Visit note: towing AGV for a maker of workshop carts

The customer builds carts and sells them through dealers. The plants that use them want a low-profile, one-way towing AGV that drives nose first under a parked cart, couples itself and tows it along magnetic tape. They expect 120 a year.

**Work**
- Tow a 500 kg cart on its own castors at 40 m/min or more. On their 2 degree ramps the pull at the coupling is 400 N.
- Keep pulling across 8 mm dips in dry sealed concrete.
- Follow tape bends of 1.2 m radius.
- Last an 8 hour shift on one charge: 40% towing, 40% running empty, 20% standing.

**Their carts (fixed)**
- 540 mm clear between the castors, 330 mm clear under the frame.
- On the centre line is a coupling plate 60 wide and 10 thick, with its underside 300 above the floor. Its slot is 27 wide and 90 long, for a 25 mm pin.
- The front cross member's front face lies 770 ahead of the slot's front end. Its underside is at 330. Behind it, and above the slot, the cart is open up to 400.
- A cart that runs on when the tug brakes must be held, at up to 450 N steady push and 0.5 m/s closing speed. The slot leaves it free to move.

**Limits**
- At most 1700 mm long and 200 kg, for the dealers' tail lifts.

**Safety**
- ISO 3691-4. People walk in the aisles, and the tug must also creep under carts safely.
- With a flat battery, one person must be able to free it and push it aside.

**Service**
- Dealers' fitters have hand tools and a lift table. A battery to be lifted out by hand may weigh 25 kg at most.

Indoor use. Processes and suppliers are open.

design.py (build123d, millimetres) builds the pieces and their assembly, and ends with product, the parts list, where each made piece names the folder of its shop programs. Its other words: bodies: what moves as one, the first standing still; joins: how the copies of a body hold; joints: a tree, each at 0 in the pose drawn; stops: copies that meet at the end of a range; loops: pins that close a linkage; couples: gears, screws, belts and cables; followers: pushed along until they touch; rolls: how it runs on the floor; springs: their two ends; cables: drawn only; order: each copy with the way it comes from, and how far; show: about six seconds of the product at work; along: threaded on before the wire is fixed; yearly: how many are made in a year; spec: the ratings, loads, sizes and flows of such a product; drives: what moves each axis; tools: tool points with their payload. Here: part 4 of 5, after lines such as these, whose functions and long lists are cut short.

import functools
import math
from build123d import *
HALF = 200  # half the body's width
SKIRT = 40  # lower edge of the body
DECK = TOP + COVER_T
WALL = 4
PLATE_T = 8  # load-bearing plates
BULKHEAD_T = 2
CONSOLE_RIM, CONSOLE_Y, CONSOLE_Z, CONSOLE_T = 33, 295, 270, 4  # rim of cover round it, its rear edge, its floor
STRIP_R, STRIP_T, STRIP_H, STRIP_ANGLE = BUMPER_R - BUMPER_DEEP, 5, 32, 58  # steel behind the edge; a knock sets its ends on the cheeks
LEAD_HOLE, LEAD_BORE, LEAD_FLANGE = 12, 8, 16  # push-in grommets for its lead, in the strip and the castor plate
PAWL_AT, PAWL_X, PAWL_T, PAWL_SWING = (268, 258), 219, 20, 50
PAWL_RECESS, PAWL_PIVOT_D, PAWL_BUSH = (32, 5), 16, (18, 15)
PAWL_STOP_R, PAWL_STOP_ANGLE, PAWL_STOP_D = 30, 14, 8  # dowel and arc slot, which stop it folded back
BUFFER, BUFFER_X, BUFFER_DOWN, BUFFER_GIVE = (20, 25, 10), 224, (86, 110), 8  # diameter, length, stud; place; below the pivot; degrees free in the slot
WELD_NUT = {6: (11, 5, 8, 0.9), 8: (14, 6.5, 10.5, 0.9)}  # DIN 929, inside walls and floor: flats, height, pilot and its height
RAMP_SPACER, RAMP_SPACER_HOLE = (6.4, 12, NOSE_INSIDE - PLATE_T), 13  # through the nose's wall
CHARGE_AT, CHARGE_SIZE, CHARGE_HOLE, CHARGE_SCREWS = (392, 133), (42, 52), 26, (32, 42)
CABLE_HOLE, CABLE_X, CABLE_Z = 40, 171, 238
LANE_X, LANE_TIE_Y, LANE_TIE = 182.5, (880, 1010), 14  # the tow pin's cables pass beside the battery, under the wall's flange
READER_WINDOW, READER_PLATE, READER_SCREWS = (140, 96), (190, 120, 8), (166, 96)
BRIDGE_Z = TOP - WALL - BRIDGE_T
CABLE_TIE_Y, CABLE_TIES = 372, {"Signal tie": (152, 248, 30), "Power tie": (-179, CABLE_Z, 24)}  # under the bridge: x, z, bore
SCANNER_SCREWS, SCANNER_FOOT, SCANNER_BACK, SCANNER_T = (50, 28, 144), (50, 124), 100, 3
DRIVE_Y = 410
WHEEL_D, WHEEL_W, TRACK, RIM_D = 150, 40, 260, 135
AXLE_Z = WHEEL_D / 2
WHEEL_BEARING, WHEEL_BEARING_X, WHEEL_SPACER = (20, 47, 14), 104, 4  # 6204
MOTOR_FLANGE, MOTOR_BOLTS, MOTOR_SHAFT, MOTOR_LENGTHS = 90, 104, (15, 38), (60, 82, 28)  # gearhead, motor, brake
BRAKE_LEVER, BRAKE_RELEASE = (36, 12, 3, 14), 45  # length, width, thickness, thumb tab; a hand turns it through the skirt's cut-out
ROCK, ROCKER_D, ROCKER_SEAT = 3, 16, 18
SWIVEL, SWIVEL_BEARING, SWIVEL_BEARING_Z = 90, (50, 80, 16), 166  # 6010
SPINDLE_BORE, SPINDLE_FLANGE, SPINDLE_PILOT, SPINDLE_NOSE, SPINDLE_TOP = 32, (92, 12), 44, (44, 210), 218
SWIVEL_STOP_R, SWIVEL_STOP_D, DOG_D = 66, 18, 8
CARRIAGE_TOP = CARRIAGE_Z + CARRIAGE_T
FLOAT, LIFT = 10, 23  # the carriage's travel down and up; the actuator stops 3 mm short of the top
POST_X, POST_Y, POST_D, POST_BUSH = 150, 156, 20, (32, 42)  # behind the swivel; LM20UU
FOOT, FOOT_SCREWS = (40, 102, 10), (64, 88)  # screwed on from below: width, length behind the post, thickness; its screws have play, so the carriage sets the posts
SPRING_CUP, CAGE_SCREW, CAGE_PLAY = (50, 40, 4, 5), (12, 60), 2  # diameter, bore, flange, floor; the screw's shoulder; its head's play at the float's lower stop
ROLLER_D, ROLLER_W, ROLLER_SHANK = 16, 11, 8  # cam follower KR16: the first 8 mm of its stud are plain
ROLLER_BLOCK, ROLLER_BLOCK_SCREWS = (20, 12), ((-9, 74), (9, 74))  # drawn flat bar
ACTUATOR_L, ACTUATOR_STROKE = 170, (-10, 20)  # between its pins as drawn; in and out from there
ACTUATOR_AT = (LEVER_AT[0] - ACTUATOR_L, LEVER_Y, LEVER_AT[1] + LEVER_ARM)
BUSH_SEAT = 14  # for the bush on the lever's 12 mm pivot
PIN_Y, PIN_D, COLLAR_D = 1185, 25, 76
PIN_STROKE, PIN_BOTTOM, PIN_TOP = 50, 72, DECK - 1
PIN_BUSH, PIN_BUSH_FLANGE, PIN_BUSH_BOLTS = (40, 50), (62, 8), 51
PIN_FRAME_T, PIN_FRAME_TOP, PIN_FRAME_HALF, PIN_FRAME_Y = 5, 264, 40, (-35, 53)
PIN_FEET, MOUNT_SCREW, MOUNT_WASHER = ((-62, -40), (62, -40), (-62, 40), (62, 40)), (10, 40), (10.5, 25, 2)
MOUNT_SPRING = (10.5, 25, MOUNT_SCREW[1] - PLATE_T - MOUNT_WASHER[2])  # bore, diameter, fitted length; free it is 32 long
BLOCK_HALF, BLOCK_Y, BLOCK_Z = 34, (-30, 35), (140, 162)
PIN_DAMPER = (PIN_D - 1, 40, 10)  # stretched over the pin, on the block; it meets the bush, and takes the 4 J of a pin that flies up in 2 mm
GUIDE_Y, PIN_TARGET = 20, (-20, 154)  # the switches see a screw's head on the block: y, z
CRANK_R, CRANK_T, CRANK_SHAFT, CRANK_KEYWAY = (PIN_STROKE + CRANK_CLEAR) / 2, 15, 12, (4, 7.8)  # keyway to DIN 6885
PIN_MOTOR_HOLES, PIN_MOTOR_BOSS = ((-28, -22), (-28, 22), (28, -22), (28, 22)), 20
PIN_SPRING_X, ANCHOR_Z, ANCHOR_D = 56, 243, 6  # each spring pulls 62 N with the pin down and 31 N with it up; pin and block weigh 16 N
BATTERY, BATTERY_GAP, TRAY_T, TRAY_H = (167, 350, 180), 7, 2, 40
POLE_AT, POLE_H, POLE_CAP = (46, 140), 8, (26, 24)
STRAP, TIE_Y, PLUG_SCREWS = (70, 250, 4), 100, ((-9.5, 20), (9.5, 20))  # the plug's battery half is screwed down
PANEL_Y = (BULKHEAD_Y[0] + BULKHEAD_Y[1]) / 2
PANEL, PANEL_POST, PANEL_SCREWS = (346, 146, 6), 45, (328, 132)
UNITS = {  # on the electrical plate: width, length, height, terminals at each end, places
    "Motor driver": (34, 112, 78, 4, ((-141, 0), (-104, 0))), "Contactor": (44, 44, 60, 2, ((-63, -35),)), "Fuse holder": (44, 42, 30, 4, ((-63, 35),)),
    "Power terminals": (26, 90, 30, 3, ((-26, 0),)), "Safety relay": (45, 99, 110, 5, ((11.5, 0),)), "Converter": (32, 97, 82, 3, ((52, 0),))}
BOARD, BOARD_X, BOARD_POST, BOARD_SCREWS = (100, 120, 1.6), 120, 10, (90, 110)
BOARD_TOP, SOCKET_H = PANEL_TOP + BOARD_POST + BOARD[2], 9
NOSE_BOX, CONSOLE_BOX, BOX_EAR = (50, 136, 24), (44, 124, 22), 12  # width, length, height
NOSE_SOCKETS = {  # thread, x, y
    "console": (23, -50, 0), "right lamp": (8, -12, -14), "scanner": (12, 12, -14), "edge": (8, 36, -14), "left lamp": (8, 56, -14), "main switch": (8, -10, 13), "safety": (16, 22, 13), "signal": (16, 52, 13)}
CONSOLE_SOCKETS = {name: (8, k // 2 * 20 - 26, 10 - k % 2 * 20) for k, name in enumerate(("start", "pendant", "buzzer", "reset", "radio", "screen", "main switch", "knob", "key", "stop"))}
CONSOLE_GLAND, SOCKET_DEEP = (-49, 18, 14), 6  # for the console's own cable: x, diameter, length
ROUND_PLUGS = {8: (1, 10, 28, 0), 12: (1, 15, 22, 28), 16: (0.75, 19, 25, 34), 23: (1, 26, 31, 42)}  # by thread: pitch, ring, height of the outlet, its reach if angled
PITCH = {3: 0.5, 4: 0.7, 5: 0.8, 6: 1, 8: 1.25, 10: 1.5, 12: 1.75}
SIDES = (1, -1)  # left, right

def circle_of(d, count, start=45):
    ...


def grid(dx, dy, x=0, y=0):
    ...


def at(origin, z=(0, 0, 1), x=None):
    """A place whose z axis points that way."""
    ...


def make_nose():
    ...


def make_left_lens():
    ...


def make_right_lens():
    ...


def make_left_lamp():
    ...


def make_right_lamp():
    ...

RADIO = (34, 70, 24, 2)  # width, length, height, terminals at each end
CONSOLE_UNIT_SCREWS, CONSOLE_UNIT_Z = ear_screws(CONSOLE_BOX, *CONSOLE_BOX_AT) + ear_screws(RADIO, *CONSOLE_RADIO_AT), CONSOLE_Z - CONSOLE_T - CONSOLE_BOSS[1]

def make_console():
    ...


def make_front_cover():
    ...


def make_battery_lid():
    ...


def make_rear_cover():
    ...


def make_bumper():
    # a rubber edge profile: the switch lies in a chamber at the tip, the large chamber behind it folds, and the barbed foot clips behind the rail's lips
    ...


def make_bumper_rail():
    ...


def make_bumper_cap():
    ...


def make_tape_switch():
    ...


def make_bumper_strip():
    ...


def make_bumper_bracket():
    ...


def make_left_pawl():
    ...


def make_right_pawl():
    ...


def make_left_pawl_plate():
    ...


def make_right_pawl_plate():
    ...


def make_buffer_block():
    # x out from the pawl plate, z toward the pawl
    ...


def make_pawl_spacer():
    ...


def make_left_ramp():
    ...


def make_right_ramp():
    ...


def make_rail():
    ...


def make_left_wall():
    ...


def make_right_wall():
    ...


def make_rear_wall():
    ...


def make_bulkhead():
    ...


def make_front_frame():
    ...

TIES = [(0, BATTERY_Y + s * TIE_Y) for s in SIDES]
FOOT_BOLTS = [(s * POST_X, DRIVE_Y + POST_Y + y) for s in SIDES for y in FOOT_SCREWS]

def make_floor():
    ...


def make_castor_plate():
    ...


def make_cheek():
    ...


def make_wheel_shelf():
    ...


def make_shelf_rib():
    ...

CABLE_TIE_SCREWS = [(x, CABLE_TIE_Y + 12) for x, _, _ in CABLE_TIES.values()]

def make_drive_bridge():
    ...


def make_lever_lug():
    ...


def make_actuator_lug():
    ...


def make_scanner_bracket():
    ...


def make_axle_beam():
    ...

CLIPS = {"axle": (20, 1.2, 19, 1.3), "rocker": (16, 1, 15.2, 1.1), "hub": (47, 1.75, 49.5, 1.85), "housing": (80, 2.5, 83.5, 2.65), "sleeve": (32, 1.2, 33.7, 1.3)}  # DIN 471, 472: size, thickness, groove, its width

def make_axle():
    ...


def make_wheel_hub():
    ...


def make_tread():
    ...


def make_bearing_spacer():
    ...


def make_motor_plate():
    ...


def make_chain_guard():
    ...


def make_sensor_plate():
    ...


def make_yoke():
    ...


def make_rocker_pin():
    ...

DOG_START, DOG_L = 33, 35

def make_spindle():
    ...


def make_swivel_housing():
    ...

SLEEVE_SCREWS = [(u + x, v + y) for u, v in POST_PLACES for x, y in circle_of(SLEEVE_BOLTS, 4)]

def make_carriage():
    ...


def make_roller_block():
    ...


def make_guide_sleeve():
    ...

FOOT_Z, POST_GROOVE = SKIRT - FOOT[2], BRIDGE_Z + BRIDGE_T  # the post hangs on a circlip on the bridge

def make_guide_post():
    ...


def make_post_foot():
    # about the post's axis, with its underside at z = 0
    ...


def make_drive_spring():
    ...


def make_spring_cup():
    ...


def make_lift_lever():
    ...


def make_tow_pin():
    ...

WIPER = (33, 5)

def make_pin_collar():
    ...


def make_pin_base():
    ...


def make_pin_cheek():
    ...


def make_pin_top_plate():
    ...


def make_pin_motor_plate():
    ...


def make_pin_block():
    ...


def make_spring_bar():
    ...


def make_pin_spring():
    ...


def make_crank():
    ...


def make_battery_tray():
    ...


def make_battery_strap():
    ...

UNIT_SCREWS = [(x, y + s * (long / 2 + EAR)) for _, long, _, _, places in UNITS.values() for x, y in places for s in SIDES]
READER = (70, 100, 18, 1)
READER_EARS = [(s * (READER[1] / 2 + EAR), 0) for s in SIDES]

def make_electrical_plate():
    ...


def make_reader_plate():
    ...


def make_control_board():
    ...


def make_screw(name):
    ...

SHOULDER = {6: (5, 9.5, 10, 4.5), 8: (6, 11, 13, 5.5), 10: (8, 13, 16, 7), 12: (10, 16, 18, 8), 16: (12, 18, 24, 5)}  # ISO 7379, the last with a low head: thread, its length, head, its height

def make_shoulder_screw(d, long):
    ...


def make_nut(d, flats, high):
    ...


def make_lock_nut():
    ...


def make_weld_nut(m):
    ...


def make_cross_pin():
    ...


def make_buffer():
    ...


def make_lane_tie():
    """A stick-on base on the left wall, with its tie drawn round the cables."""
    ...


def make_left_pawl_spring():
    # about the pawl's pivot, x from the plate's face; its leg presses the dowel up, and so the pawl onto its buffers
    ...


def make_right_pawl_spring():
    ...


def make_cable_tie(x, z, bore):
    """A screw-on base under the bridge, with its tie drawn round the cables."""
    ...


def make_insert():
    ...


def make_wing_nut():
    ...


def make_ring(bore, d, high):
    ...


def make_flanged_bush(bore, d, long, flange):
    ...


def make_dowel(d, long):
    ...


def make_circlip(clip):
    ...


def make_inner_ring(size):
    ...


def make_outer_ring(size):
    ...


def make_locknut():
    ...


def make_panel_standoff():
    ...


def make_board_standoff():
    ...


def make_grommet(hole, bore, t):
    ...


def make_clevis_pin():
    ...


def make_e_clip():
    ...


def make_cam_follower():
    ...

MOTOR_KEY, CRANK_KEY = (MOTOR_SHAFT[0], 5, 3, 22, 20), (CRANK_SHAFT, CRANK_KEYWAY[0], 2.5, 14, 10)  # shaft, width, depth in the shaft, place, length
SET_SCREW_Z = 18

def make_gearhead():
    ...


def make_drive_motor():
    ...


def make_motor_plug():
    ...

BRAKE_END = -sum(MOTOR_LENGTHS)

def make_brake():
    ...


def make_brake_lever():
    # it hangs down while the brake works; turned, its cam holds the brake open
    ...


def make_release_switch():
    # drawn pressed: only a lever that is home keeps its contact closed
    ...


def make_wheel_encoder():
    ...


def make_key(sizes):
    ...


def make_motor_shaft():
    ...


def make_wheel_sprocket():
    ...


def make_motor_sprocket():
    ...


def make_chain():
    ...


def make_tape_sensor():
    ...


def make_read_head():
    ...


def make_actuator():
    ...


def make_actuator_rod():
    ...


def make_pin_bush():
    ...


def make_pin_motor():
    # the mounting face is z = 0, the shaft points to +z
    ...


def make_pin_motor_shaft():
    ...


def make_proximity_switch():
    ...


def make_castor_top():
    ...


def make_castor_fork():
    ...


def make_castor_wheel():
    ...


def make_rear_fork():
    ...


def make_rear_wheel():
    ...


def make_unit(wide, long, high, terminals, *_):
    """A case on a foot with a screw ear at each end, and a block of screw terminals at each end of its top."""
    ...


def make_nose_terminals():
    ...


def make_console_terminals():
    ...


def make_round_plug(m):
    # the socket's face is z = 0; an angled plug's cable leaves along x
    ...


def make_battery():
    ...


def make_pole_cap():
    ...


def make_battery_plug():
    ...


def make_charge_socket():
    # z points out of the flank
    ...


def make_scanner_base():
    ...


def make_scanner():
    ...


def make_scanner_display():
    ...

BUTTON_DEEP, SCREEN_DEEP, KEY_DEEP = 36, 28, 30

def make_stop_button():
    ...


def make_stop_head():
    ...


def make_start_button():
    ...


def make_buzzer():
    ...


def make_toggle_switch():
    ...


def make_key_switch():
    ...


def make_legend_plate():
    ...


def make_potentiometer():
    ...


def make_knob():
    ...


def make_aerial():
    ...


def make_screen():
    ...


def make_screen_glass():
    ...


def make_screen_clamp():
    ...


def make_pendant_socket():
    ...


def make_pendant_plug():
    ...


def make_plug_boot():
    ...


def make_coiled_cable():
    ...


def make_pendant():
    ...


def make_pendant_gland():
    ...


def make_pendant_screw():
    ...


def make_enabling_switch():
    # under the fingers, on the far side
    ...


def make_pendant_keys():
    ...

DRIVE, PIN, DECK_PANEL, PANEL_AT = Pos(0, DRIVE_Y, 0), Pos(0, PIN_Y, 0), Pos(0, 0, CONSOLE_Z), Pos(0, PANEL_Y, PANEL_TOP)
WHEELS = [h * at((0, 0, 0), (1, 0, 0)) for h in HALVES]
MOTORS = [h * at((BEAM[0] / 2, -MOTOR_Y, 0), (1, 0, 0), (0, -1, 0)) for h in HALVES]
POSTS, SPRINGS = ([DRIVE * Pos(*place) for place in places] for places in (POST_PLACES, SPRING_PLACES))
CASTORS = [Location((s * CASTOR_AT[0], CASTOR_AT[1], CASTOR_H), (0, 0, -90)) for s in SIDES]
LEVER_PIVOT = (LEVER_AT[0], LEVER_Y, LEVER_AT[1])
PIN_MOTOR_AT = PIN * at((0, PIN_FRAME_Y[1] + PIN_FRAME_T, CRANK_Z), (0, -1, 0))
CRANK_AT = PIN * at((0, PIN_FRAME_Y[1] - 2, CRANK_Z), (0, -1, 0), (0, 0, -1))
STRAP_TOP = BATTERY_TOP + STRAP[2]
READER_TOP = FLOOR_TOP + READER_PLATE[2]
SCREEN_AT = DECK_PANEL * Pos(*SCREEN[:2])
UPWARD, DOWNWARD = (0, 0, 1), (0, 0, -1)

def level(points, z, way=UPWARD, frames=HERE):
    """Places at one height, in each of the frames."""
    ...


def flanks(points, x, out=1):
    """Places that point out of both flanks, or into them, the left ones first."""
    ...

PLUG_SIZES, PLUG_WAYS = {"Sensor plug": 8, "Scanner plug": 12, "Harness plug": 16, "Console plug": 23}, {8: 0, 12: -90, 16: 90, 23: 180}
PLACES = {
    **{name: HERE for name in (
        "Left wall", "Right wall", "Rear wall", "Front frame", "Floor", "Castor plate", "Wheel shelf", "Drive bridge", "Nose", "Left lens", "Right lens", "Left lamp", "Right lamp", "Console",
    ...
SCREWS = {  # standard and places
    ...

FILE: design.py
    "Roller block screw": ("ISO4762 M5x20", level(ROLLER_BLOCK_SCREWS, CARRIAGE_TOP + ROLLER_BLOCK[1], frames=[DRIVE])),
    "Post screw": ("ISO4026 M5x10", [post * at((0, -POST_D / 2 - 10, FOOT_Z + FOOT[2] / 2), (0, -1, 0)) for post in POSTS]), "Foot screw": ("ISO4017 M8x25", level(FOOT_BOLTS, FOOT_Z - 1.6, DOWNWARD)),
    "Console unit screw": ("ISO4762 M4x8", level(CONSOLE_UNIT_SCREWS, CONSOLE_UNIT_Z - 3, DOWNWARD)),
    "Sleeve screw": ("ISO4762 M5x20", level(SLEEVE_SCREWS, CARRIAGE_TOP, frames=[DRIVE])), "Cable tie screw": ("ISO4762 M4x10", level(CABLE_TIE_SCREWS, BRIDGE_Z - 4, DOWNWARD)),
    "Collar screw": ("ISO10642 M5x25", level(circle_of(PIN_BUSH_BOLTS, 4), DECK, frames=[PIN])),
    "Pin motor screw": ("ISO10642 M5x12", level(PIN_MOTOR_HOLES, PIN_FRAME_T, frames=[PIN_MOTOR_AT])),
    "Target screw": ("ISO4762 M5x8", [PIN * at((BLOCK_HALF, *PIN_TARGET), (1, 0, 0))]),
    "Crank set screw": ("ISO4026 M5x6", [CRANK_AT * at((-CRANK_SHAFT / 2 - 6, 0, CRANK_T / 2), (-1, 0, 0))]),
    "Spring bar screw": ("ISO4762 M8x16", level([(0, PIN_Y)], PIN_BOTTOM - WALL, DOWNWARD)),
    "Tie rod": ("ROD M6x210", level(TIES, STRAP_TOP + 14)), "Battery plug screw": ("ISO4762 M3x20", level(PLUG_SCREWS, 16.5, frames=PLACES["Battery plug"])),
    "Charge socket screw": ("ISO7380 M3x8", flanks(grid(*CHARGE_SCREWS, *CHARGE_AT), HALF + 3)[:4]),
    "Reader plate screw": ("ISO4762 M4x12", level(grid(*READER_SCREWS, 0, PANEL_Y), READER_TOP)), "Reader screw": ("ISO4762 M4x12", level(READER_EARS, READER_TOP + 3, frames=[Pos(0, PANEL_Y)])),
    "Standoff screw": ("ISO10642 M5x12", level(grid(*PANEL_SCREWS, 0, PANEL_Y), SKIRT, DOWNWARD)),
    "Panel screw": ("ISO4762 M5x16", level(grid(*PANEL_SCREWS), 0, frames=[PANEL_AT])), "Unit screw": ("ISO4762 M4x8", level(UNIT_SCREWS, 3, frames=[PANEL_AT])),
    "Board screw": ("ISO7380 M3x6", level(grid(*BOARD_SCREWS, BOARD_X, PANEL_Y), BOARD_TOP)),
    "Screen screw": ("ISO4762 M4x8", level([(s * 40, 0) for s in SIDES], -SCREEN_DEEP - 2, DOWNWARD, [SCREEN_AT])),
}
PLACES.update({name: places for name, (_, places) in SCREWS.items()})


def placed(name, piece=None):
    return [place * (piece or make_screw(SCREWS[name][0])) for place in PLACES[name]]


if __name__ == "__main__":
    assembly = Compound(children=[
        *placed("Left wall", make_left_wall()),  # Left wall
        *placed("Right wall", make_right_wall()),  # Right wall
        *placed("Rear wall", make_rear_wall()),  # Rear wall
        *placed("Front frame", make_front_frame()),  # Front frame
        *placed("Floor", make_floor()),  # Floor
        *placed("Castor plate", make_castor_plate()),  # Castor plate
        *placed("Wheel shelf", make_wheel_shelf()),  # Wheel shelf
        *placed("Shelf rib", make_shelf_rib()),  # Shelf rib
        *placed("Drive bridge", make_drive_bridge()),  # Drive bridge
        *placed("Nose", make_nose()),  # Nose
        *placed("Left lens", make_left_lens()),  # Left lens
        *placed("Right lens", make_right_lens()),  # Right lens
        *placed("Left lamp", make_left_lamp()),  # Left lamp
        *placed("Right lamp", make_right_lamp()),  # Right lamp
        *placed("Console", make_console()),  # Console
        *placed("Front cover", make_front_cover()),  # Front cover
        *placed("Battery lid", make_battery_lid()),  # Battery lid
        *placed("Rear cover", make_rear_cover()),  # Rear cover
        *placed("Bumper", make_bumper()),  # Bumper
        *placed("Bumper cap", make_bumper_cap()),  # Bumper cap
        *placed("Tape switch", make_tape_switch()),  # Tape switch
        *placed("Bumper rail", make_bumper_rail()),  # Bumper rail
        *placed("Bumper strip", make_bumper_strip()),  # Bumper strip
        *placed("Bumper bracket", make_bumper_bracket()),  # Bumper bracket
        *placed("Scanner", make_scanner()),  # Scanner
        *placed("Scanner base", make_scanner_base()),  # Scanner base

        *placed("Scanner display", make_scanner_display()),  # Scanner display
        *placed("Scanner bracket", make_scanner_bracket()),  # Scanner bracket
        *placed("Coiled cable", make_coiled_cable()),  # Coiled cable
        *placed("Signal tie", make_cable_tie(*CABLE_TIES["Signal tie"])),  # Signal tie
        *placed("Power tie", make_cable_tie(*CABLE_TIES["Power tie"])),  # Power tie
        *placed("Lane tie", make_lane_tie()),  # Lane tie
        *placed("Bulkhead", make_bulkhead()),  # Bulkhead
        *placed("Cheek", make_cheek()),  # Cheek
        *placed("Lever lug", make_lever_lug()),  # Lever lug
        *placed("Actuator lug", make_actuator_lug()),  # Actuator lug
        *placed("Grommet", make_grommet(CABLE_HOLE, CABLE_HOLE - 8, BULKHEAD_T)),  # Grommet
        *placed("Blanking plug", make_grommet(CABLE_HOLE, 0, BULKHEAD_T)),  # Blanking plug
        *placed("Lead grommet", make_flanged_bush(LEAD_BORE, LEAD_HOLE, PLATE_T + 1, LEAD_FLANGE)),  # Lead grommet
        *placed("Ramp spacer", make_ring(*RAMP_SPACER)),  # Ramp spacer
        *placed("Left pawl", make_left_pawl()),  # Left pawl
        *placed("Right pawl", make_right_pawl()),  # Right pawl
        *placed("Left pawl plate", make_left_pawl_plate()),  # Left pawl plate
        *placed("Right pawl plate", make_right_pawl_plate()),  # Right pawl plate
        *placed("Buffer block", make_buffer_block()),  # Buffer block
        *placed("Pawl buffer", make_buffer()),  # Pawl buffer
        *placed("Left ramp", make_left_ramp()),  # Left ramp
        *placed("Right ramp", make_right_ramp()),  # Right ramp
        *placed("Rail", make_rail()),  # Rail
        *placed("Pawl spacer", make_pawl_spacer()),  # Pawl spacer
        *placed("Pawl pivot", make_shoulder_screw(PAWL_PIVOT_D, 35)),  # Pawl pivot
        *placed("Pawl bush", make_ring(PAWL_PIVOT_D, *PAWL_BUSH)),  # Pawl bush
        *placed("Pawl dowel", make_dowel(PAWL_STOP_D, 32)),  # Pawl dowel
        *placed("Left pawl spring", make_left_pawl_spring()),  # Left pawl spring
        *placed("Right pawl spring", make_right_pawl_spring()),  # Right pawl spring
        *placed("Pawl nut", make_lock_nut()),  # Pawl nut
        *placed("Weld nut", make_weld_nut(6)),  # Weld nut
        *placed("Castor top", make_castor_top()),  # Castor top
        *placed("Castor fork", make_castor_fork()),  # Castor fork
        *placed("Castor wheel", make_castor_wheel()),  # Castor wheel
        *placed("Rear fork", make_rear_fork()),  # Rear fork
        *placed("Rear wheel", make_rear_wheel()),  # Rear wheel
        *placed("Axle beam", make_axle_beam()),  # Axle beam
        *placed("Sensor plate", make_sensor_plate()),  # Sensor plate
        *placed("Tape sensor", make_tape_sensor()),  # Tape sensor
        *placed("Motor plate", make_motor_plate()),  # Motor plate
        *placed("Chain guard", make_chain_guard()),  # Chain guard
        *placed("Axle", make_axle()),  # Axle
        *placed("Wheel hub", make_wheel_hub()),  # Wheel hub
        *placed("Tread", make_tread()),  # Tread
        *placed("Chain", make_chain()),  # Chain
        *placed("Wheel sprocket", make_wheel_sprocket()),  # Wheel sprocket
        *placed("Gearhead", make_gearhead()),  # Gearhead
        *placed("Drive motor", make_drive_motor()),  # Drive motor
        *placed("Brake", make_brake()),  # Brake
        *placed("Brake lever", make_brake_lever()),  # Brake lever
        *placed("Release switch", make_release_switch()),  # Release switch
        *placed("Wheel encoder", make_wheel_encoder()),  # Wheel encoder
        *placed("Motor plug", make_motor_plug()),  # Motor plug
        *placed("Motor shaft", make_motor_shaft()),  # Motor shaft
        *placed("Motor key", make_key(MOTOR_KEY)),  # Motor key
        *placed("Motor sprocket", make_motor_sprocket()),  # Motor sprocket
        *placed("Wheel inner ring", make_inner_ring(WHEEL_BEARING)),  # Wheel inner ring
        *placed("Wheel outer ring", make_outer_ring(WHEEL_BEARING)),  # Wheel outer ring
        *placed("Bearing spacer", make_bearing_spacer()),  # Bearing spacer
        *placed("Axle circlip", make_circlip("axle")),  # Axle circlip
        *placed("Hub circlip", make_circlip("hub")),  # Hub circlip
        *placed("Motor washer", make_ring(8.4, 16, 1.6)),  # Motor washer
        *placed("Rocker bush", make_flanged_bush(ROCKER_D, ROCKER_SEAT, 17, 24)),  # Rocker bush
        *placed("Rocker pin", make_rocker_pin()),  # Rocker pin
        *placed("Rocker circlip", make_circlip("rocker")),  # Rocker circlip
        *placed("Yoke", make_yoke()),  # Yoke
        *placed("Spindle", make_spindle()),  # Spindle
        *placed("Swivel housing", make_swivel_housing()),  # Swivel housing
        *placed("Carriage", make_carriage()),  # Carriage
        *placed("Read head", make_read_head()),  # Read head
        *placed("Swivel inner ring", make_inner_ring(SWIVEL_BEARING)),  # Swivel inner ring
        *placed("Swivel outer ring", make_outer_ring(SWIVEL_BEARING)),  # Swivel outer ring
        *placed("Housing circlip", make_circlip("housing")),  # Housing circlip
        *placed("Locknut", make_locknut()),  # Locknut
        *placed("Magnet ring", make_ring(SPINDLE_NOSE[0] + 0.05, 68, 6)),  # Magnet ring
        *placed("Swivel dog", make_dowel(DOG_D, DOG_L)),  # Swivel dog
        *placed("Swivel stop", make_shoulder_screw(12, 30)),  # Swivel stop
        *placed("Stop sleeve", make_ring(11.7, SWIVEL_STOP_D, 30)),  # Stop sleeve
        *placed("Guide sleeve", make_guide_sleeve()),  # Guide sleeve
        *placed("Guide post", make_guide_post()),  # Guide post
        *placed("Post foot", make_post_foot()),  # Post foot
        *placed("Post circlip", make_circlip("axle")),  # Post circlip
        *placed("Foot nut", make_weld_nut(8)),  # Foot nut
        *placed("Foot washer", make_ring(8.4, 16, 1.6)),  # Foot washer
        *placed("Sleeve circlip", make_circlip("sleeve")),  # Sleeve circlip
        *placed("Post bush", make_ring(POST_D + 0.01, *POST_BUSH)),  # Post bush
        *placed("Drive spring", make_drive_spring()),  # Drive spring
        *placed("Spring cup", make_spring_cup()),  # Spring cup
        *placed("Cage screw", make_shoulder_screw(*CAGE_SCREW)),  # Cage screw
        *placed("Roller block", make_roller_block()),  # Roller block
        *placed("Lift roller", make_cam_follower()),  # Lift roller
        *placed("Lift lever", make_lift_lever()),  # Lift lever
        *placed("Lever bush", make_flanged_bush(12, BUSH_SEAT, 9, 20)),  # Lever bush
        *placed("Lever pivot", make_shoulder_screw(12, 10)),  # Lever pivot
        *placed("Lift actuator", make_actuator()),  # Lift actuator
        *placed("Actuator rod", make_actuator_rod()),  # Actuator rod
        *placed("Clevis pin", make_clevis_pin()),  # Clevis pin
        *placed("Clevis clip", make_e_clip()),  # Clevis clip
        *placed("Pin base", make_pin_base()),  # Pin base
        *placed("Pin top plate", make_pin_top_plate()),  # Pin top plate
        *placed("Pin motor plate", make_pin_motor_plate()),  # Pin motor plate
        *placed("Tow pin", make_tow_pin()),  # Tow pin
        *placed("Pin collar", make_pin_collar()),  # Pin collar
        *placed("Pin block", make_pin_block()),  # Pin block
        *placed("Cross pin", make_cross_pin()),  # Cross pin
        *placed("Pin damper", make_ring(*PIN_DAMPER)),  # Pin damper
        *placed("Spring bar", make_spring_bar()),  # Spring bar
        *placed("Pin cheek", make_pin_cheek()),  # Pin cheek
        *placed("Pin bush", make_pin_bush()),  # Pin bush
        *placed("Wiper", make_ring(PIN_D, *WIPER)),  # Wiper
        *placed("Pin motor", make_pin_motor()),  # Pin motor
        *placed("Pin motor shaft", make_pin_motor_shaft()),  # Pin motor shaft
        *placed("Crank", make_crank()),  # Crank
        *placed("Crank key", make_key(CRANK_KEY)),  # Crank key
        *placed("Crank roller", make_cam_follower()),  # Crank roller
        *placed("Pin spring", make_pin_spring()),  # Pin spring
        *placed("Guide screw", make_shoulder_screw(8, 12)),  # Guide screw
        *placed("Spring anchor", make_shoulder_screw(ANCHOR_D, 16)),  # Spring anchor
        *placed("Pin switch", make_proximity_switch()),  # Pin switch
        *placed("Pin switch nut", make_nut(8, 13, 4)),  # Pin switch nut
        *placed("Mount spring", make_ring(*MOUNT_SPRING)),  # Mount spring
        *placed("Mount washer", make_ring(*MOUNT_WASHER)),  # Mount washer
        *placed("Mount screw", make_shoulder_screw(*MOUNT_SCREW)),  # Mount screw
        *placed("Battery tray", make_battery_tray()),  # Battery tray
        *placed("Battery", make_battery()),  # Battery
        *placed("Battery strap", make_battery_strap()),  # Battery strap
        *placed("Battery plug", make_battery_plug()),  # Battery plug
        *placed("Wing nut", make_wing_nut()),  # Wing nut
        *placed("Tie nut", make_nut(6, 10, 5.2)),  # Tie nut
        *placed("Plug washer", make_ring(3.2, 7, 0.5)),  # Plug washer
        *placed("Pole fuse", make_pole_cap()),  # Pole fuse
        *placed("Pole cap", make_pole_cap()),  # Pole cap
        *placed("Charge socket", make_charge_socket()),  # Charge socket
        *placed("Reader plate", make_reader_plate()),  # Reader plate
        *placed("Card reader", make_unit(*READER)),  # Card reader
        *placed("Panel standoff", make_panel_standoff()),  # Panel standoff
        *placed("Electrical plate", make_electrical_plate()),  # Electrical plate
        *placed("Motor driver", make_unit(*UNITS["Motor driver"])),  # Motor driver
        *placed("Contactor", make_unit(*UNITS["Contactor"])),  # Contactor
        *placed("Fuse holder", make_unit(*UNITS["Fuse holder"])),  # Fuse holder
        *placed("Power terminals", make_unit(*UNITS["Power terminals"])),  # Power terminals
        *placed("Safety relay", make_unit(*UNITS["Safety relay"])),  # Safety relay
        *placed("Converter", make_unit(*UNITS["Converter"])),  # Converter
        *placed("Board standoff", make_board_standoff()),  # Board standoff
        *placed("Control board", make_control_board()),  # Control board
        *placed("Nose terminals", make_nose_terminals()),  # Nose terminals
        *placed("Console terminals", make_console_terminals()),  # Console terminals
        *placed("Sensor plug", make_round_plug(PLUG_SIZES["Sensor plug"])),  # Sensor plug
        *placed("Scanner plug", make_round_plug(PLUG_SIZES["Scanner plug"])),  # Scanner plug
        *placed("Harness plug", make_round_plug(PLUG_SIZES["Harness plug"])),  # Harness plug
        *placed("Console plug", make_round_plug(PLUG_SIZES["Console plug"])),  # Console plug
        *placed("Console insert", make_insert()),  # Console insert
        *placed("Radio", make_unit(*RADIO)),  # Radio
        *placed("Screen", make_screen()),  # Screen
        *placed("Screen glass", make_screen_glass()),  # Screen glass
        *placed("Screen clamp", make_screen_clamp()),  # Screen clamp
        *placed("Stop button", make_stop_button()),  # Stop button
        *placed("Stop head", make_stop_head()),  # Stop head
        *placed("Start button", make_start_button()),  # Start button
        *placed("Buzzer", make_buzzer()),  # Buzzer
        *placed("Button nut", make_nut(22, 27, 3)),  # Button nut
        *placed("Toggle switch", make_toggle_switch()),  # Toggle switch
        *placed("Legend plate", make_legend_plate()),  # Legend plate
        *placed("Toggle nut", make_nut(12, 14, 2)),  # Toggle nut
        *placed("Key switch", make_key_switch()),  # Key switch
        *placed("Key switch nut", make_nut(12, 14, 2)),  # Key switch nut
        *placed("Potentiometer", make_potentiometer()),  # Potentiometer
        *placed("Potentiometer nut", make_nut(10, 12, 2)),  # Potentiometer nut
        *placed("Knob", make_knob()),  # Knob
        *placed("Aerial", make_aerial()),  # Aerial
        *placed("Aerial nut", make_nut(6, 8, 2)),  # Aerial nut
        *placed("Pendant socket", make_pendant_socket()),  # Pendant socket
        *placed("Socket nut", make_nut(20, 23, 2.8)),  # Socket nut
        *placed("Pendant plug", make_pendant_plug()),  # Pendant plug
        *placed("Plug boot", make_plug_boot()),  # Plug boot
        *placed("Pendant", make_pendant()),  # Pendant
        *placed("Pendant gland", make_pendant_gland()),  # Pendant gland
        *placed("Pendant keys", make_pendant_keys()),  # Pendant keys
        *placed("Enabling switch", make_enabling_switch()),  # Enabling switch
        *placed("Pendant screw", make_pendant_screw()),  # Pendant screw
        *placed("Front cover screw"),  # Front cover screw
        *placed("Lid screw"),  # Lid screw
        *placed("Rear cover screw"),  # Rear cover screw
        *placed("Nose screw"),  # Nose screw
        *placed("Ramp screw"),  # Ramp screw
        *placed("Rail screw"),  # Rail screw
        *placed("Pawl plate screw"),  # Pawl plate screw
        *placed("Bumper screw"),  # Bumper screw
        *placed("Bumper rail screw"),  # Bumper rail screw
        *placed("Castor bolt"),  # Castor bolt
        *placed("Rear castor screw"),  # Rear castor screw
        *placed("Scanner screw"),  # Scanner screw
        *placed("Scanner foot screw"),  # Scanner foot screw
        *placed("Nose unit screw"),  # Nose unit screw
        *placed("Motor plate screw"),  # Motor plate screw
        *placed("Motor bolt"),  # Motor bolt
        *placed("Sprocket set screw"),  # Sprocket set screw
        *placed("Sprocket screw"),  # Sprocket screw
        *placed("Guard screw"),  # Guard screw
        *placed("Sensor plate screw"),  # Sensor plate screw
        *placed("Tape sensor screw"),  # Tape sensor screw
        *placed("Spindle screw"),  # Spindle screw
        *placed("Housing screw"),  # Housing screw
        *placed("Read head screw"),  # Read head screw
        *placed("Roller block screw"),  # Roller block screw
        *placed("Sleeve screw"),  # Sleeve screw
        *placed("Post screw"),  # Post screw
        *placed("Foot screw"),  # Foot screw
        *placed("Console unit screw"),  # Console unit screw
        *placed("Cable tie screw"),  # Cable tie screw
        *placed("Collar screw"),  # Collar screw
        *placed("Pin motor screw"),  # Pin motor screw
        *placed("Target screw"),  # Target screw
        *placed("Crank set screw"),  # Crank set screw
        *placed("Spring bar screw"),  # Spring bar screw
        *placed("Tie rod"),  # Tie rod
        *placed("Battery plug screw"),  # Battery plug screw
        *placed("Charge socket screw"),  # Charge socket screw
        *placed("Reader plate screw"),  # Reader plate screw
        *placed("Reader screw"),  # Reader screw
        *placed("Standoff screw"),  # Standoff screw
        *placed("Panel screw"),  # Panel screw
        *placed("Unit screw"),  # Unit screw
        *placed("Board screw"),  # Board screw
        *placed("Screen screw"),  # Screen screw
    ])

# ================================================================ the product
YELLOW, GREY, ZINC, BLACK, STEEL = "#f9bd12 paint", "#d9d8d0 paint", "zinc steel", "black plastic", "blackened steel"
MILD, C45, ALUMINIUM = "mild steel S235", "steel C45", "aluminium 6061-T6"
CHASSIS = ("Left wall", "Right wall", "Rear wall", "Floor", "Bulkhead", "Front frame", "Castor plate", "Cheek", "Wheel shelf", "Shelf rib", "Drive bridge", "Lever lug", "Actuator lug")
MADE = {  # material and finish: pieces
    (MILD, YELLOW): CHASSIS,
    (ALUMINIUM, YELLOW): ("Front cover", "Battery lid", "Rear cover"),  # they are lifted off by hand
    ("cast iron", YELLOW): ("Nose",),
    ("PA12", YELLOW): ("Console",),
    ("resin", "#7a1420 plastic"): ("Left lens", "Right lens"),
    ("rubber NR", "black rubber"): ("Tread",),
    (MILD, "black paint"): ("Bumper strip", "Bumper bracket", "Battery strap", "Scanner bracket"),
    ("aluminium 5052-H32", "black paint"): ("Battery tray",),
    ("structural steel S355", GREY): ("Left pawl", "Right pawl", "Left pawl plate", "Right pawl plate", "Buffer block"),
    (ALUMINIUM, "aluminium"): ("Left ramp", "Right ramp", "Rail", "Pin collar", "Wheel hub", "Guide sleeve", "Spring cup"),
    ("acetal (POM)", "white plastic"): ("Pawl spacer", "Reader plate"),
    (MILD, ZINC): ("Motor plate", "Chain guard", "Carriage", "Roller block", "Pin base", "Pin cheek", "Pin top plate", "Pin motor plate", "Spring bar", "Crank", "Pin block", "Post foot"),
    (C45, STEEL): ("Axle beam", "Axle", "Bearing spacer", "Yoke", "Rocker pin", "Spindle", "Swivel housing"),
    ("hardened shaft steel", "steel"): ("Tow pin", "Guide post"),
    ("spring steel", "steel"): ("Drive spring", "Pin spring"),
    ("wear steel 450 HB", STEEL): ("Lift lever",),
    ("stainless steel 304", "stainless steel"): ("Sensor plate",),  # not magnetic
    ("aluminium 5052-H32", "aluminium"): ("Electrical plate",),  # it spreads the drivers' heat
    ("FR4", "green plastic"): ("Control board",),
}


def thread(male, d, start, end, pitch=None):
    ends = [list(p) if isinstance(p, tuple) else [0, 0, p] for p in (start, end)]
    return {"male": male, "d": d, "pitch": pitch or PITCH[d], "from": ends[0], "to": ends[1]}


def unit(name, grams, finish, material, *threads, **more):
    return {"bought": name, "grams": grams, "finish": finish, "material": material, **({"threads": list(threads)} if threads else {}), **more}


def shoulder_screw(d, long, grams):
    m, reach, _, _ = SHOULDER[d]
    return unit(f"hexagon socket shoulder screw {d} x {long}, M{m}, {'ISO 7379' if d < 16 else 'low head'}, 12.9", grams, STEEL, "alloy steel 12.9", thread(True, m, -2 * PITCH[m], -reach))


def panel_nut(d, pitch, flats, high, grams):
    return unit(f"thin panel nut M{d}x{pitch}, hexagon {flats}, {high} thick, brass", grams, "nickel", "brass", thread(False, d, 0, high, pitch))


def bush(size, grams):
    return unit(size, grams, "tin-plated steel", "mild steel strip with sintered bronze and PTFE lining")


def circlip(clip, grams):
    d, t, root, width = CLIPS[clip]
    return unit(f"{'shaft circlip DIN 471' if root < d else 'bore circlip DIN 472'} {d} x {t}, groove {root} x {width}", grams, STEEL, "spring steel", flexible=True)


def weld_nut(m, grams):
    _, high, _, pilot = WELD_NUT[m]
    return unit(f"hexagon weld nut DIN 929 M{m}", grams, ZINC, "steel", thread(False, m, -pilot, high))


def box_unit(name, grams, size, sockets):
    return unit(name, grams, "grey plastic", "PA6", *[thread(False, m, (x, y, size[2]), (x, y, size[2] - SOCKET_DEEP - 1), ROUND_PLUGS[m][0]) for m, x, y in sockets.values()])


def round_plug(name, poles, grams):
    m = PLUG_SIZES[name]
    pitch, _, _, reach = ROUND_PLUGS[m]
    return unit(f"keyed M{m} cable plug with a screw ring, {'angled' if reach else 'straight'}, {poles}", grams, BLACK, "PA6", thread(True, m, 0, -SOCKET_DEEP, pitch))


def dowel(d, long, grams):
    return unit(f"hardened dowel pin ISO 8734 {d} m6 x {long}", grams, "steel", "bearing steel 100Cr6")


GEARMOTOR = "brushless gear motor 24 V 300 W, 30:1, 90 mm flange, 100 rpm, 23 N m, Hall sensors, encoder, spring-applied brake with a hand release and its monitoring switch"
ACTUATOR = "electric linear actuator 24 V, 2.2 A, 2000 N, 5 mm/s, stroke 30, self-locking, end switches"
WORM_MOTOR = "worm gear motor 24 V 3.2 A, 30 rpm, 10 N m, case 90 x 70, keyed shaft 12 x 22"
CASTOR = "swivel castor with a 75 x 25 polyurethane wheel, plate 77 x 67, 75 kg"
FIXED_CASTOR = "fixed castor with a 100 x 32 polyurethane wheel, plate 100 x 85, 150 kg"
SCANNER = "safety laser scanner 24 V 7 W, 3 m, switched field sets, two stop outputs, warning output, restarts by itself"
SAFETY_EDGE = "safety edge 24 V, hollow EPDM profile 36 x 56 with a clip-in foot and end caps, switch in its tip, 8k2 end resistor, trips at 50 N, 420 long"
TOUCH_SCREEN = "4.3 inch touch screen 24 V 5 W, RS-485"
STOP_BUTTON = "emergency stop button 22 mm, 34 mm head, twist release, 2 NC"
PENDANT_UNIT = "jog pendant with four keys and a three-position, two-channel enabling switch, on a coiled cable"
PLUG = "GX aviation connector, 20 mm cable plug, 8 pins, with bend guard"
SWIVEL_BEARING_NAME = "deep groove ball bearing 6010-2RS, 50 x 80 x 16"
PANEL_THREAD = thread(True, 22, 0, -16, 1.5)
CAM_FOLLOWER = unit("cam follower KR16, roller 16 x 11, stud M6", 19, "steel", "bearing steel 100Cr6", thread(True, 6, -ROLLER_SHANK, -16))
BOUGHT = {
    **{name: {"bought": standard} for name, (standard, _) in SCREWS.items()},
    **{name: {"bought": standard} for name, standard in (
        ("Pawl nut", "ISO7040 M12"), ("Foot washer", "ISO7089 M8"), ("Console insert", "INSERT M4x6"), ("Plug washer", "ISO7089 M3"), ("Motor washer", "ISO7089 M8"), ("Clevis clip", "DIN6799 6"),
        ("Wheel inner ring", "BEARING 6204"), ("Wheel outer ring", "BEARING 6204"), ("Tie nut", "ISO4032 M6"))},
    "Grommet": unit("rubber grommet, hole 40, bore 32, for 2 mm plate", 5, "black rubber", "rubber EPDM", flexible=True),
    "Blanking plug": unit("blind rubber grommet, hole 40, for 2 mm plate", 8, "black rubber", "rubber EPDM", flexible=True),
    "Lead grommet": unit("push-in cable grommet for a 12 mm hole, bore 8", 1, "black rubber", "rubber EPDM"),
    "Pawl dowel": dowel(PAWL_STOP_D, 32, 12), "Swivel dog": dowel(DOG_D, DOG_L, 13),
    "Weld nut": weld_nut(6, 3), "Foot nut": weld_nut(8, 6),
    "Wing nut": unit("wing nut M6 with nylon insert", 8, ZINC, "steel", thread(False, 6, 0, 7.8)),
    "Pawl buffer": unit("polyurethane stop buffer 20 x 25, 80 Shore A, stud M6 x 10", 14, "black rubber", "TPU", thread(True, 6, 0, -BUFFER[2])),
    "Lane tie": unit(f"stick-on cable tie base with its tie, drawn to {LANE_TIE} mm", 2, BLACK, "PA6"),
    **{f"{hand} pawl spring": unit(f"torsion spring, {hand.lower()} hand, wire 1.6, 4 coils of mean diameter 28 when free, 188 N mm/rad, wound up 90 degrees as fitted", 7, "steel", "spring steel") for hand in ("Left", "Right")},
    **{name: unit(f"screw-on cable tie base with its tie, drawn to {bore} mm", 3, BLACK, "PA6") for name, (_, _, bore) in CABLE_TIES.items()},
    "Ramp spacer": unit("steel spacer sleeve 6.4 x 12 x 10", 6, ZINC, "steel"),
    "Pawl pivot": shoulder_screw(PAWL_PIVOT_D, 35, 87), "Lever pivot": shoulder_screw(12, 10, 31), "Swivel stop": shoulder_screw(12, 30, 49),
    "Guide screw": shoulder_screw(8, 12, 12), "Spring anchor": shoulder_screw(ANCHOR_D, 16, 7), "Cage screw": shoulder_screw(*CAGE_SCREW, 76), "Mount screw": shoulder_screw(*MOUNT_SCREW, 39),
    "Mount spring": unit("polyurethane spring 25 x 10.5 x 32, 90 Shore A, 330 N/mm, pressed to 30 as fitted", 15, "red rubber", "TPU"), "Mount washer": unit("plain washer 10.5 x 25 x 2", 6, ZINC, "steel"),
    "Pin damper": unit("polyurethane damping washer 24 x 40 x 10, 90 Shore A", 9, "red rubber", "TPU"),
    "Cross pin": unit("slotted spring pin ISO 8752 8 x 50, heavy duty, 42.76 kN", 11, STEEL, "spring steel"),
    "Pawl bush": bush("wrapped composite bush 16 x 18 x 15", 6), "Post bush": unit("linear ball bush 20 x 32 x 42, standard, 882 N", 87, "ground steel", "bearing steel"),
    "Rocker bush": bush("PTFE-lined flanged bush 16 x 18 x 17", 8), "Lever bush": bush("PTFE-lined flanged bush 12 x 14 x 9", 4),
    "Axle circlip": circlip("axle", 1.3), "Rocker circlip": circlip("rocker", 0.7), "Hub circlip": circlip("hub", 7), "Housing circlip": circlip("housing", 22),
    "Post circlip": circlip("axle", 1.3), "Sleeve circlip": circlip("sleeve", 2.2),
    "Castor top": unit(CASTOR, 153, ZINC, ZINC), "Castor fork": unit(CASTOR, 194, ZINC, ZINC), "Castor wheel": unit(CASTOR, 87, "grey plastic", "polyurethane"),
    "Rear fork": unit(FIXED_CASTOR, 380, ZINC, ZINC), "Rear wheel": unit(FIXED_CASTOR, 190, "grey plastic", "polyurethane"),
    "Gearhead": unit(GEARMOTOR, 1450, "aluminium", "aluminium", *[thread(False, 8, (x, y, 0), (x, y, -18)) for x, y in circle_of(MOTOR_BOLTS, 4)]),
    "Drive motor": unit(GEARMOTOR, 2200, "black paint", "aluminium"), "Brake": unit(GEARMOTOR, 550, "black paint", "steel"), "Motor shaft": unit(GEARMOTOR, 80, "steel", "steel"),
    "Brake lever": unit(GEARMOTOR, 18, "red paint", "steel"), "Release switch": unit(GEARMOTOR, 3, BLACK, "PA6"), "Wheel encoder": unit(GEARMOTOR, 45, BLACK, "PA6"),
    "Motor plug": unit("keyed angled hybrid motor plug, 3 x 30 A and 7 signal poles", 25, BLACK, "PA6"),
    "Motor key": unit("parallel key 5 x 5 x 20, DIN 6885 form A", 3.7, "steel", C45), "Crank key": unit("parallel key 4 x 4 x 10, DIN 6885 form A", 1.1, "steel", C45),
    "Motor sprocket": unit("sprocket 06B-1, 27 teeth, hub 42, bore 15 with keyway", 400, STEEL, C45, thread(False, 5, (0, -9.8, SET_SCREW_Z), (0, -21, SET_SCREW_Z))),
    "Wheel sprocket": unit("plate sprocket 06B-1, 27 teeth, bore 46, four bolt holes", 140, STEEL, C45),
    "Chain": unit("roller chain 06B-1, simplex, 48 pitches", 190, "steel", "steel"),
    "Tape sensor": unit("magnetic guide sensor 24 V 2 W, 16 points, RS-485", 260, BLACK, "aluminium"),
    "Swivel inner ring": unit(SWIVEL_BEARING_NAME, 100, "steel", "bearing steel 100Cr6"), "Swivel outer ring": unit(SWIVEL_BEARING_NAME, 160, "steel", "bearing steel 100Cr6"),
    "Locknut": unit("bearing locknut KM10, M50 x 1.5, with locking insert", 140, STEEL, "steel", thread(False, 50, 0, 11, 1.5)),
    "Magnet ring": unit("encoder magnet ring 44 x 68 x 6", 60, "dark grey plastic", "ferrite"), "Read head": unit("magnetic encoder read head 24 V 0.5 W, 0 to 10 V", 25, BLACK, "PA6"),
    "Stop sleeve": unit("rubber buffer sleeve for a 12 mm pin, 18 x 30", 5, "black rubber", "rubber NBR"),
    "Lift roller": CAM_FOLLOWER, "Crank roller": CAM_FOLLOWER,
    "Lift actuator": unit(ACTUATOR, 750, "aluminium", "aluminium"), "Actuator rod": unit(ACTUATOR, 110, "chrome", "steel"),
    "Clevis pin": unit("clevis pin 8 x 24 with groove, steel", 11, ZINC, "steel"),
    "Pin bush": unit("flanged bronze bush with graphite plugs, 25 x 40 x 50", 400, "bronze", "phosphor bronze"), "Wiper": unit("metal-cased rod wiper 25 x 33 x 5, NBR", 2, "black rubber", "rubber NBR"),
    "Pin motor": unit(WORM_MOTOR, 1450, ZINC, "aluminium", *[thread(False, 5, (x, y, 0), (x, y, -10)) for x, y in PIN_MOTOR_HOLES]), "Pin motor shaft": unit(WORM_MOTOR, 36, "steel", "steel"),
    "Pin switch": unit("inductive proximity switch M8 x 1, 24 V 10 mA, 2 mm", 12, "nickel", "brass", thread(True, 8, 0, 26, 1)), "Pin switch nut": panel_nut(8, 1, 13, 4, 3),
    "Battery": unit("sealed gel lead-acid battery 12 V 70 Ah, 350 x 167 x 180, folding handles, M6 poles", 21500, "dark grey plastic", "ABS",
                    *[thread(False, 6, *[(POLE_AT[0], s * POLE_AT[1], BATTERY[2] + POLE_H - z) for z in (0, 12)]) for s in SIDES]),
    "Pole fuse": unit("bolt-on battery terminal M6 with an 80 A fuse, under an insulating cap", 45, "red plastic", "brass", thread(True, 6, 0, -9)),
    "Pole cap": unit("bolt-on battery terminal M6 under an insulating cap", 25, BLACK, "brass", thread(True, 6, 0, -9)),
    "Battery plug": unit("two-pole battery connector 50 A, mated pair", 70, "red plastic", "PC"), "Charge socket": unit("charging socket 24 V 20 A with a pilot contact and spring flap", 40, "light grey plastic", "PA6"),
    "Card reader": unit("RFID card reader 24 V 2 W, RS-485", 140, BLACK, "ABS"), "Radio": unit("radio modem 2.4 GHz 24 V 2 W, RS-485", 70, "aluminium", "aluminium"),
    "Panel standoff": unit(f"brass hexagon standoff M5 x {PANEL_POST}, female-female", 18, "brass", "brass", thread(False, 5, 0, 12), thread(False, 5, PANEL_POST, PANEL_POST - 12)),
    "Board standoff": unit(f"brass hexagon standoff M3 x {BOARD_POST}, male-female", 2, "brass", "brass", thread(True, 3, 0, -6), thread(False, 3, BOARD_POST, BOARD_POST - 7)),
    "Motor driver": unit("brushless motor driver 24 V, 20 A, 40 A peak, inrush limiter, two-channel safe torque off, brake output with its own supply, RS-485", 380, "black paint", "aluminium"),
    "Contactor": unit("DC contactor 100 A with a mirror contact, coil 24 V 7 W", 300, BLACK, "PA6"),
    "Fuse holder": unit("four-way fuse block on one common plus bar, fuses 50, 25, 10 and 5 A", 90, BLACK, "PA6"), "Power terminals": unit("minus bar with six terminals, 100 A", 110, "grey plastic", "PA6"),
    "Safety relay": unit("configurable safety relay 24 V 6 W, PL e, with a speed monitor for two encoders, 20 inputs with one for an 8k2 edge, 4 safe outputs of 2 A, 4 signal outputs, contactor feedback", 320, "yellow plastic", "PA6"),
    "Converter": unit("isolated DC-DC converter 18 to 36 V in, 24 V 5 A out, remote on-off", 380, "aluminium", "aluminium"),
    "Nose terminals": box_unit("distribution box 24 V 6 A with keyed sockets: one M23, two M16, one M12, four M8", 210, NOSE_BOX, NOSE_SOCKETS),
    "Console terminals": box_unit("distribution box 24 V 6 A with ten keyed M8 sockets and a master cable", 130, CONSOLE_BOX, CONSOLE_SOCKETS),
    "Sensor plug": round_plug("Sensor plug", "up to 8 poles", 5), "Scanner plug": round_plug("Scanner plug", "8 poles", 15),
    "Harness plug": round_plug("Harness plug", "19 poles", 35), "Console plug": round_plug("Console plug", "19 poles", 90),
    "Scanner base": unit(SCANNER, 620, YELLOW, "aluminium", *[thread(False, 5, (x, SCANNER_BACK, z), (x, SCANNER_BACK - 10, z)) for x, z in grid(*SCANNER_SCREWS[:2], 0, SCANNER_SCREWS[2])]),
    "Scanner": unit(SCANNER, 170, BLACK, "PC"), "Scanner display": unit(SCANNER, 5, "light grey plastic", "PC"),
    **{name: unit("self-adhesive red LED strip 24 V 2 W, 120 mm", 6, "#d8323c plastic", "PVC") for name in ("Left lamp", "Right lamp")},
    "Bumper rail": unit(f"aluminium C-rail 30 x 10 for a safety edge, curved to R {STRIP_R} and countersunk", 135, "aluminium", "aluminium"),
    "Bumper": unit(SAFETY_EDGE, 290, "black rubber", "rubber EPDM"), "Bumper cap": unit(SAFETY_EDGE, 25, "black rubber", "rubber EPDM"), "Tape switch": unit(SAFETY_EDGE, 30, "black rubber", "rubber EPDM"),
    "Screen": unit(TOUCH_SCREEN, 230, "dark grey plastic", "ABS", *[thread(False, 4, (s * 40, 0, -SCREEN_DEEP), (s * 40, 0, 9 - SCREEN_DEEP)) for s in SIDES]),
    "Screen glass": unit(TOUCH_SCREEN, 18, "#1c2230 plastic", "glass"), "Screen clamp": unit("panel clamp for a 4.3 inch touch screen", 70, ZINC, "steel"),
    "Stop button": unit(STOP_BUTTON, 40, "yellow plastic", "PA6", PANEL_THREAD), "Stop head": unit(STOP_BUTTON, 10, "#e0202c plastic", "PA6"),
    "Start button": unit("push button 22 mm, green, 1 NO, 24 V", 25, "#147a5a plastic", "PA6", PANEL_THREAD), "Buzzer": unit("panel buzzer 22 mm, 24 V 20 mA", 20, BLACK, "PA6", PANEL_THREAD),
    "Button nut": panel_nut(22, 1.5, 27, 3, 6),
    "Toggle switch": unit("toggle switch 12 mm, on-off, 24 V 10 A", 22, "nickel", "brass", thread(True, 12, -CONSOLE_T, 7, 0.75)), "Toggle nut": panel_nut(12, 0.75, 14, 2, 1),
    "Key switch": unit("key switch 12 mm, two positions, 1 NO and 1 NC, 24 V 1 A, key comes out in both", 20, "nickel", "zinc", thread(True, 12, 0, -14, 0.75)), "Key switch nut": panel_nut(12, 0.75, 14, 2, 1),
    "Legend plate": unit("legend plate for a 12 mm switch", 1, BLACK, "aluminium"),
    "Potentiometer": unit("potentiometer 10 k, 24 mm, knurled shaft 6 mm", 18, ZINC, "steel", thread(True, 10, -CONSOLE_T, 4, 0.75)), "Potentiometer nut": panel_nut(10, 0.75, 12, 2, 1),
    "Knob": unit("control knob 23 mm, push-on, for a knurled 6 mm shaft", 5, BLACK, "ABS"),
    "Aerial": unit("folding aerial 2.4 GHz on a bulkhead socket", 9, BLACK, "TPE", thread(True, 6, 0, -12, 0.75)), "Aerial nut": panel_nut(6, 0.75, 8, 2, 0.5),
    "Pendant socket": unit("GX aviation connector, 20 mm panel socket with a square flange, 8 pins", 22, "nickel", "zinc", thread(True, 20, 2, 11, 1), thread(True, 20, 0, -12, 1)), "Socket nut": panel_nut(20, 1, 23, 2.8, 3),
    "Pendant plug": unit(PLUG, 38, "nickel", "zinc", thread(False, 20, 3, 11, 1)), "Plug boot": unit(PLUG, 3, "black rubber", "PVC"),
    "Pendant": unit(PENDANT_UNIT, 210, "#f6b80c plastic", "ABS"), "Pendant gland": unit(PENDANT_UNIT, 12, "black rubber", "PVC"),
    "Pendant keys": unit(PENDANT_UNIT, 20, "#e89a10 plastic", "ABS"), "Coiled cable": unit(PENDANT_UNIT, 190, BLACK, "polyurethane"),
    "Enabling switch": unit(PENDANT_UNIT, 15, "black rubber", "rubber EPDM"), "Pendant screw": unit(PENDANT_UNIT, 0.5, "nickel", "steel"),
}
PIECES = {**{name: {"folder": name.lower().replace(" ", "_"), "material": material, "finish": finish} for (material, finish), names in MADE.items() for name in names}, **BOUGHT}


def copies(*names):
    return [f"{name}-{k + 1}" for name in names for k in range(len(PLACES[name]))]


def share(k, *names):
    """The first (k = 0) or second half of the copies of each piece: the left or the right ones."""
    return [copy for name in names for copy in copies(name)[k * len(PLACES[name]) // 2:(k + 1) * len(PLACES[name]) // 2]]


def spot(place, x=0, y=0, z=0):
    return [round(v, 3) for v in (place * Pos(x, y, z)).position]


HANDS = tuple(enumerate(("left", "right")))
BODIES = {
    "frame": [],
    "carriage": copies("Carriage", "Swivel housing", "Housing screw", "Housing circlip", "Swivel outer ring", "Guide sleeve", "Sleeve screw", "Post bush", "Sleeve circlip", "Read head", "Read head screw",
                       "Swivel stop", "Stop sleeve", "Roller block", "Roller block screw", "Lift roller", "Cage screw"),
    "swivel": copies("Spindle", "Swivel inner ring", "Locknut", "Magnet ring", "Swivel dog", "Yoke", "Spindle screw", "Rocker pin", "Rocker circlip"),
    "rocker": copies("Axle beam", "Rocker bush", "Axle", "Motor plate", "Motor plate screw", "Gearhead", "Drive motor", "Motor plug", "Brake", "Release switch", "Wheel encoder", "Motor bolt", "Motor washer",
                     "Chain", "Chain guard", "Guard screw", "Wheel inner ring", "Bearing spacer", "Axle circlip", "Sensor plate", "Sensor plate screw", "Tape sensor", "Tape sensor screw"),
    **{f"{hand} wheel": share(k, "Wheel hub", "Tread", "Wheel outer ring", "Hub circlip", "Wheel sprocket", "Sprocket screw") for k, hand in HANDS},
    **{f"{hand} motor shaft": share(k, "Motor shaft", "Motor key", "Motor sprocket", "Sprocket set screw") for k, hand in HANDS},
    **{f"{hand} brake lever": share(k, "Brake lever") for k, hand in HANDS},
    "lever": copies("Lift lever", "Lever bush"),
    "actuator": ["Lift actuator-1", *share(0, "Clevis pin", "Clevis clip")], "actuator rod": ["Actuator rod-1", *share(1, "Clevis pin", "Clevis clip")],
    "crank": copies("Crank", "Crank key", "Crank roller", "Crank set screw", "Pin motor shaft"),
    "pin": copies("Tow pin", "Pin block", "Cross pin", "Pin damper", "Target screw", "Guide screw", "Spring bar", "Spring bar screw"),
    **{f"{hand} pawl": [f"{hand.title()} pawl-1", *share(k, "Pawl bush", "Pawl dowel")] for k, hand in HANDS},
    **{f"{hand} {name.lower()}": share(k, name) for k, hand in HANDS for name in ("Castor fork", "Castor wheel", "Rear wheel")},
}


def pairs(first, second, how):
    """Joins between the copies of two pieces, which are shared out evenly."""
    a, b = copies(first), copies(second)
    count = max(len(a), len(b))
    return [[a[k * len(a) // count], b[k * len(b) // count], how] for k in range(count)]


WELDS = [(wall, other) for wall in ("Left wall", "Right wall") for other in ("Floor", "Bulkhead", "Rear wall", "Front frame", "Wheel shelf", "Shelf rib", "Drive bridge")] + [  # MAG fillet welds
    ("Floor", "Bulkhead"), ("Floor", "Foot nut"), ("Wheel shelf", "Shelf rib"), ("Front frame", "Castor plate"), ("Cheek", "Castor plate"), ("Cheek", "Front frame"), ("Drive bridge", "Lever lug"), ("Drive bridge", "Actuator lug"),
    ("Bumper strip", "Bumper bracket"), ("Pin cheek", "Pin base"), ("Pin cheek", "Pin top plate"), ("Pin cheek", "Pin motor plate")]
GLUED = [("Console", "Front cover"), ("Left lens", "Nose"), ("Right lens", "Nose"), ("Left lamp", "Left lens"), ("Right lamp", "Right lens"),
         ("Bumper cap", "Bumper"), ("Lane tie", "Left wall"), ("Magnet ring", "Spindle")]
# Bought bushes, the wiper, the spring pin and the push-in grommets are drawn at their seats' size; as sold they are oversize
PRESSED = [("Rocker bush", "Axle beam"), ("Console insert", "Console"), ("Motor plug", "Drive motor"), ("Lever bush", "Lift lever"), ("Swivel dog", "Spindle"), ("Stop sleeve", "Swivel stop"),
           ("Wheel outer ring", "Wheel hub"), ("Wiper", "Pin collar"), ("Pin damper", "Tow pin"), ("Knob", "Potentiometer"), ("Cross pin", "Pin block"), ("Cross pin", "Tow pin")]
JOINS = [join for how, listed in (("weld", WELDS), ("glue", GLUED), ("press", PRESSED), ("overmould", [("Tread", "Wheel hub")]),
                                 ("snap", [("Bumper", "Bumper rail")]), ("rests", [("Pendant", "Front cover")]))
         for a, b in listed for join in pairs(a, b, how)]
JOINS += [[f"{name}-{k + 1}", f"{hand.title()} pawl-1", "press"] for k, hand in HANDS for name in ("Pawl bush", "Pawl dowel")] + [["Wheel shelf-1", "Bulkhead-3", "weld"]]

JOINS += [[nut, f"{hand.title()} wall-1", "weld"] for k, hand in HANDS for nut in share(k, "Weld nut")]
JOINS += [[f"Buffer block-{k + 1}", f"{hand.title()} pawl plate-1", "weld"] for k, hand in HANDS]
JOINS += [[grommet, plate, "press"] for grommet, plate in zip(copies("Lead grommet"), copies("Castor plate", "Bumper strip"))]


def joint(name, kind, on, moves, where, axis, travel=None, **more):
    return {"name": name, "type": kind, "on": on, "moves": moves, "at": list(where), "axis": list(axis), **({"range": list(travel)} if travel else {}), **more}


X, Y, Z = (1, 0, 0), (0, 1, 0), (0, 0, 1)
JOINTS = [
    joint("float", "slide", "frame", "carriage", (0, DRIVE_Y + POST_Y, CARRIAGE_TOP), Z, (-FLOAT, LIFT)),
    joint("swivel", "hinge", "carriage", "swivel", (0, DRIVE_Y, SWIVEL_BEARING_Z + SWIVEL_BEARING[2]), Z, (-SWIVEL, SWIVEL)),
    joint("rock", "hinge", "swivel", "rocker", (0, DRIVE_Y, AXLE_Z), Y, (-ROCK, ROCK), after={"lift": ACTUATOR_STROKE[1]}),  # an uneven floor rocks it at any height; a level one needs the lift
    joint("lever", "hinge", "frame", "lever", LEVER_PIVOT, Y, (-12, 24)),
    joint("actuator swing", "hinge", "frame", "actuator", ACTUATOR_AT, Y, (-1, 3)),
    joint("lift", "slide", "actuator", "actuator rod", spot(Pos(ACTUATOR_AT), 100), X, ACTUATOR_STROKE),
    joint("crank", "hinge", "frame", "crank", spot(CRANK_AT), Y),
    joint("tow pin", "slide", "frame", "pin", (0, PIN_Y, PIN_FRAME_TOP - 20), Z, (0, PIN_STROKE)),
]
for k, hand in HANDS:
    JOINTS += [
        joint(f"{hand} wheel", "hinge", "rocker", f"{hand} wheel", spot(WHEELS[k], z=TRACK / 2), X),
        joint(f"{hand} motor", "hinge", "rocker", f"{hand} motor shaft", spot(MOTORS[k]), X),
        joint(f"{hand} brake release", "hinge", "rocker", f"{hand} brake lever", spot(MOTORS[k], z=BRAKE_END), (-SIDES[k], 0, 0), (0, BRAKE_RELEASE), holds_by=share(k, "Brake lever", "Brake")),
        joint(f"{hand} pawl", "hinge", "frame", f"{hand} pawl", spot(PLACES["Pawl bush"][k], z=5), (-1, 0, 0), (0, PAWL_SWING)),
        joint(f"{hand} castor swivel", "hinge", "frame", f"{hand} castor fork", spot(CASTORS[k], z=-10), Z),
        joint(f"{hand} castor wheel", "hinge", f"{hand} castor fork", f"{hand} castor wheel", spot(PLACES["Castor wheel"][k]), X),
        joint(f"{hand} rear wheel", "hinge", "frame", f"{hand} rear wheel", spot(PLACES["Rear wheel"][k]), X),
    ]


# ---------------------------------------------------------------- cables
BEND = 3.1  # radius of a cable's bends, in diameters
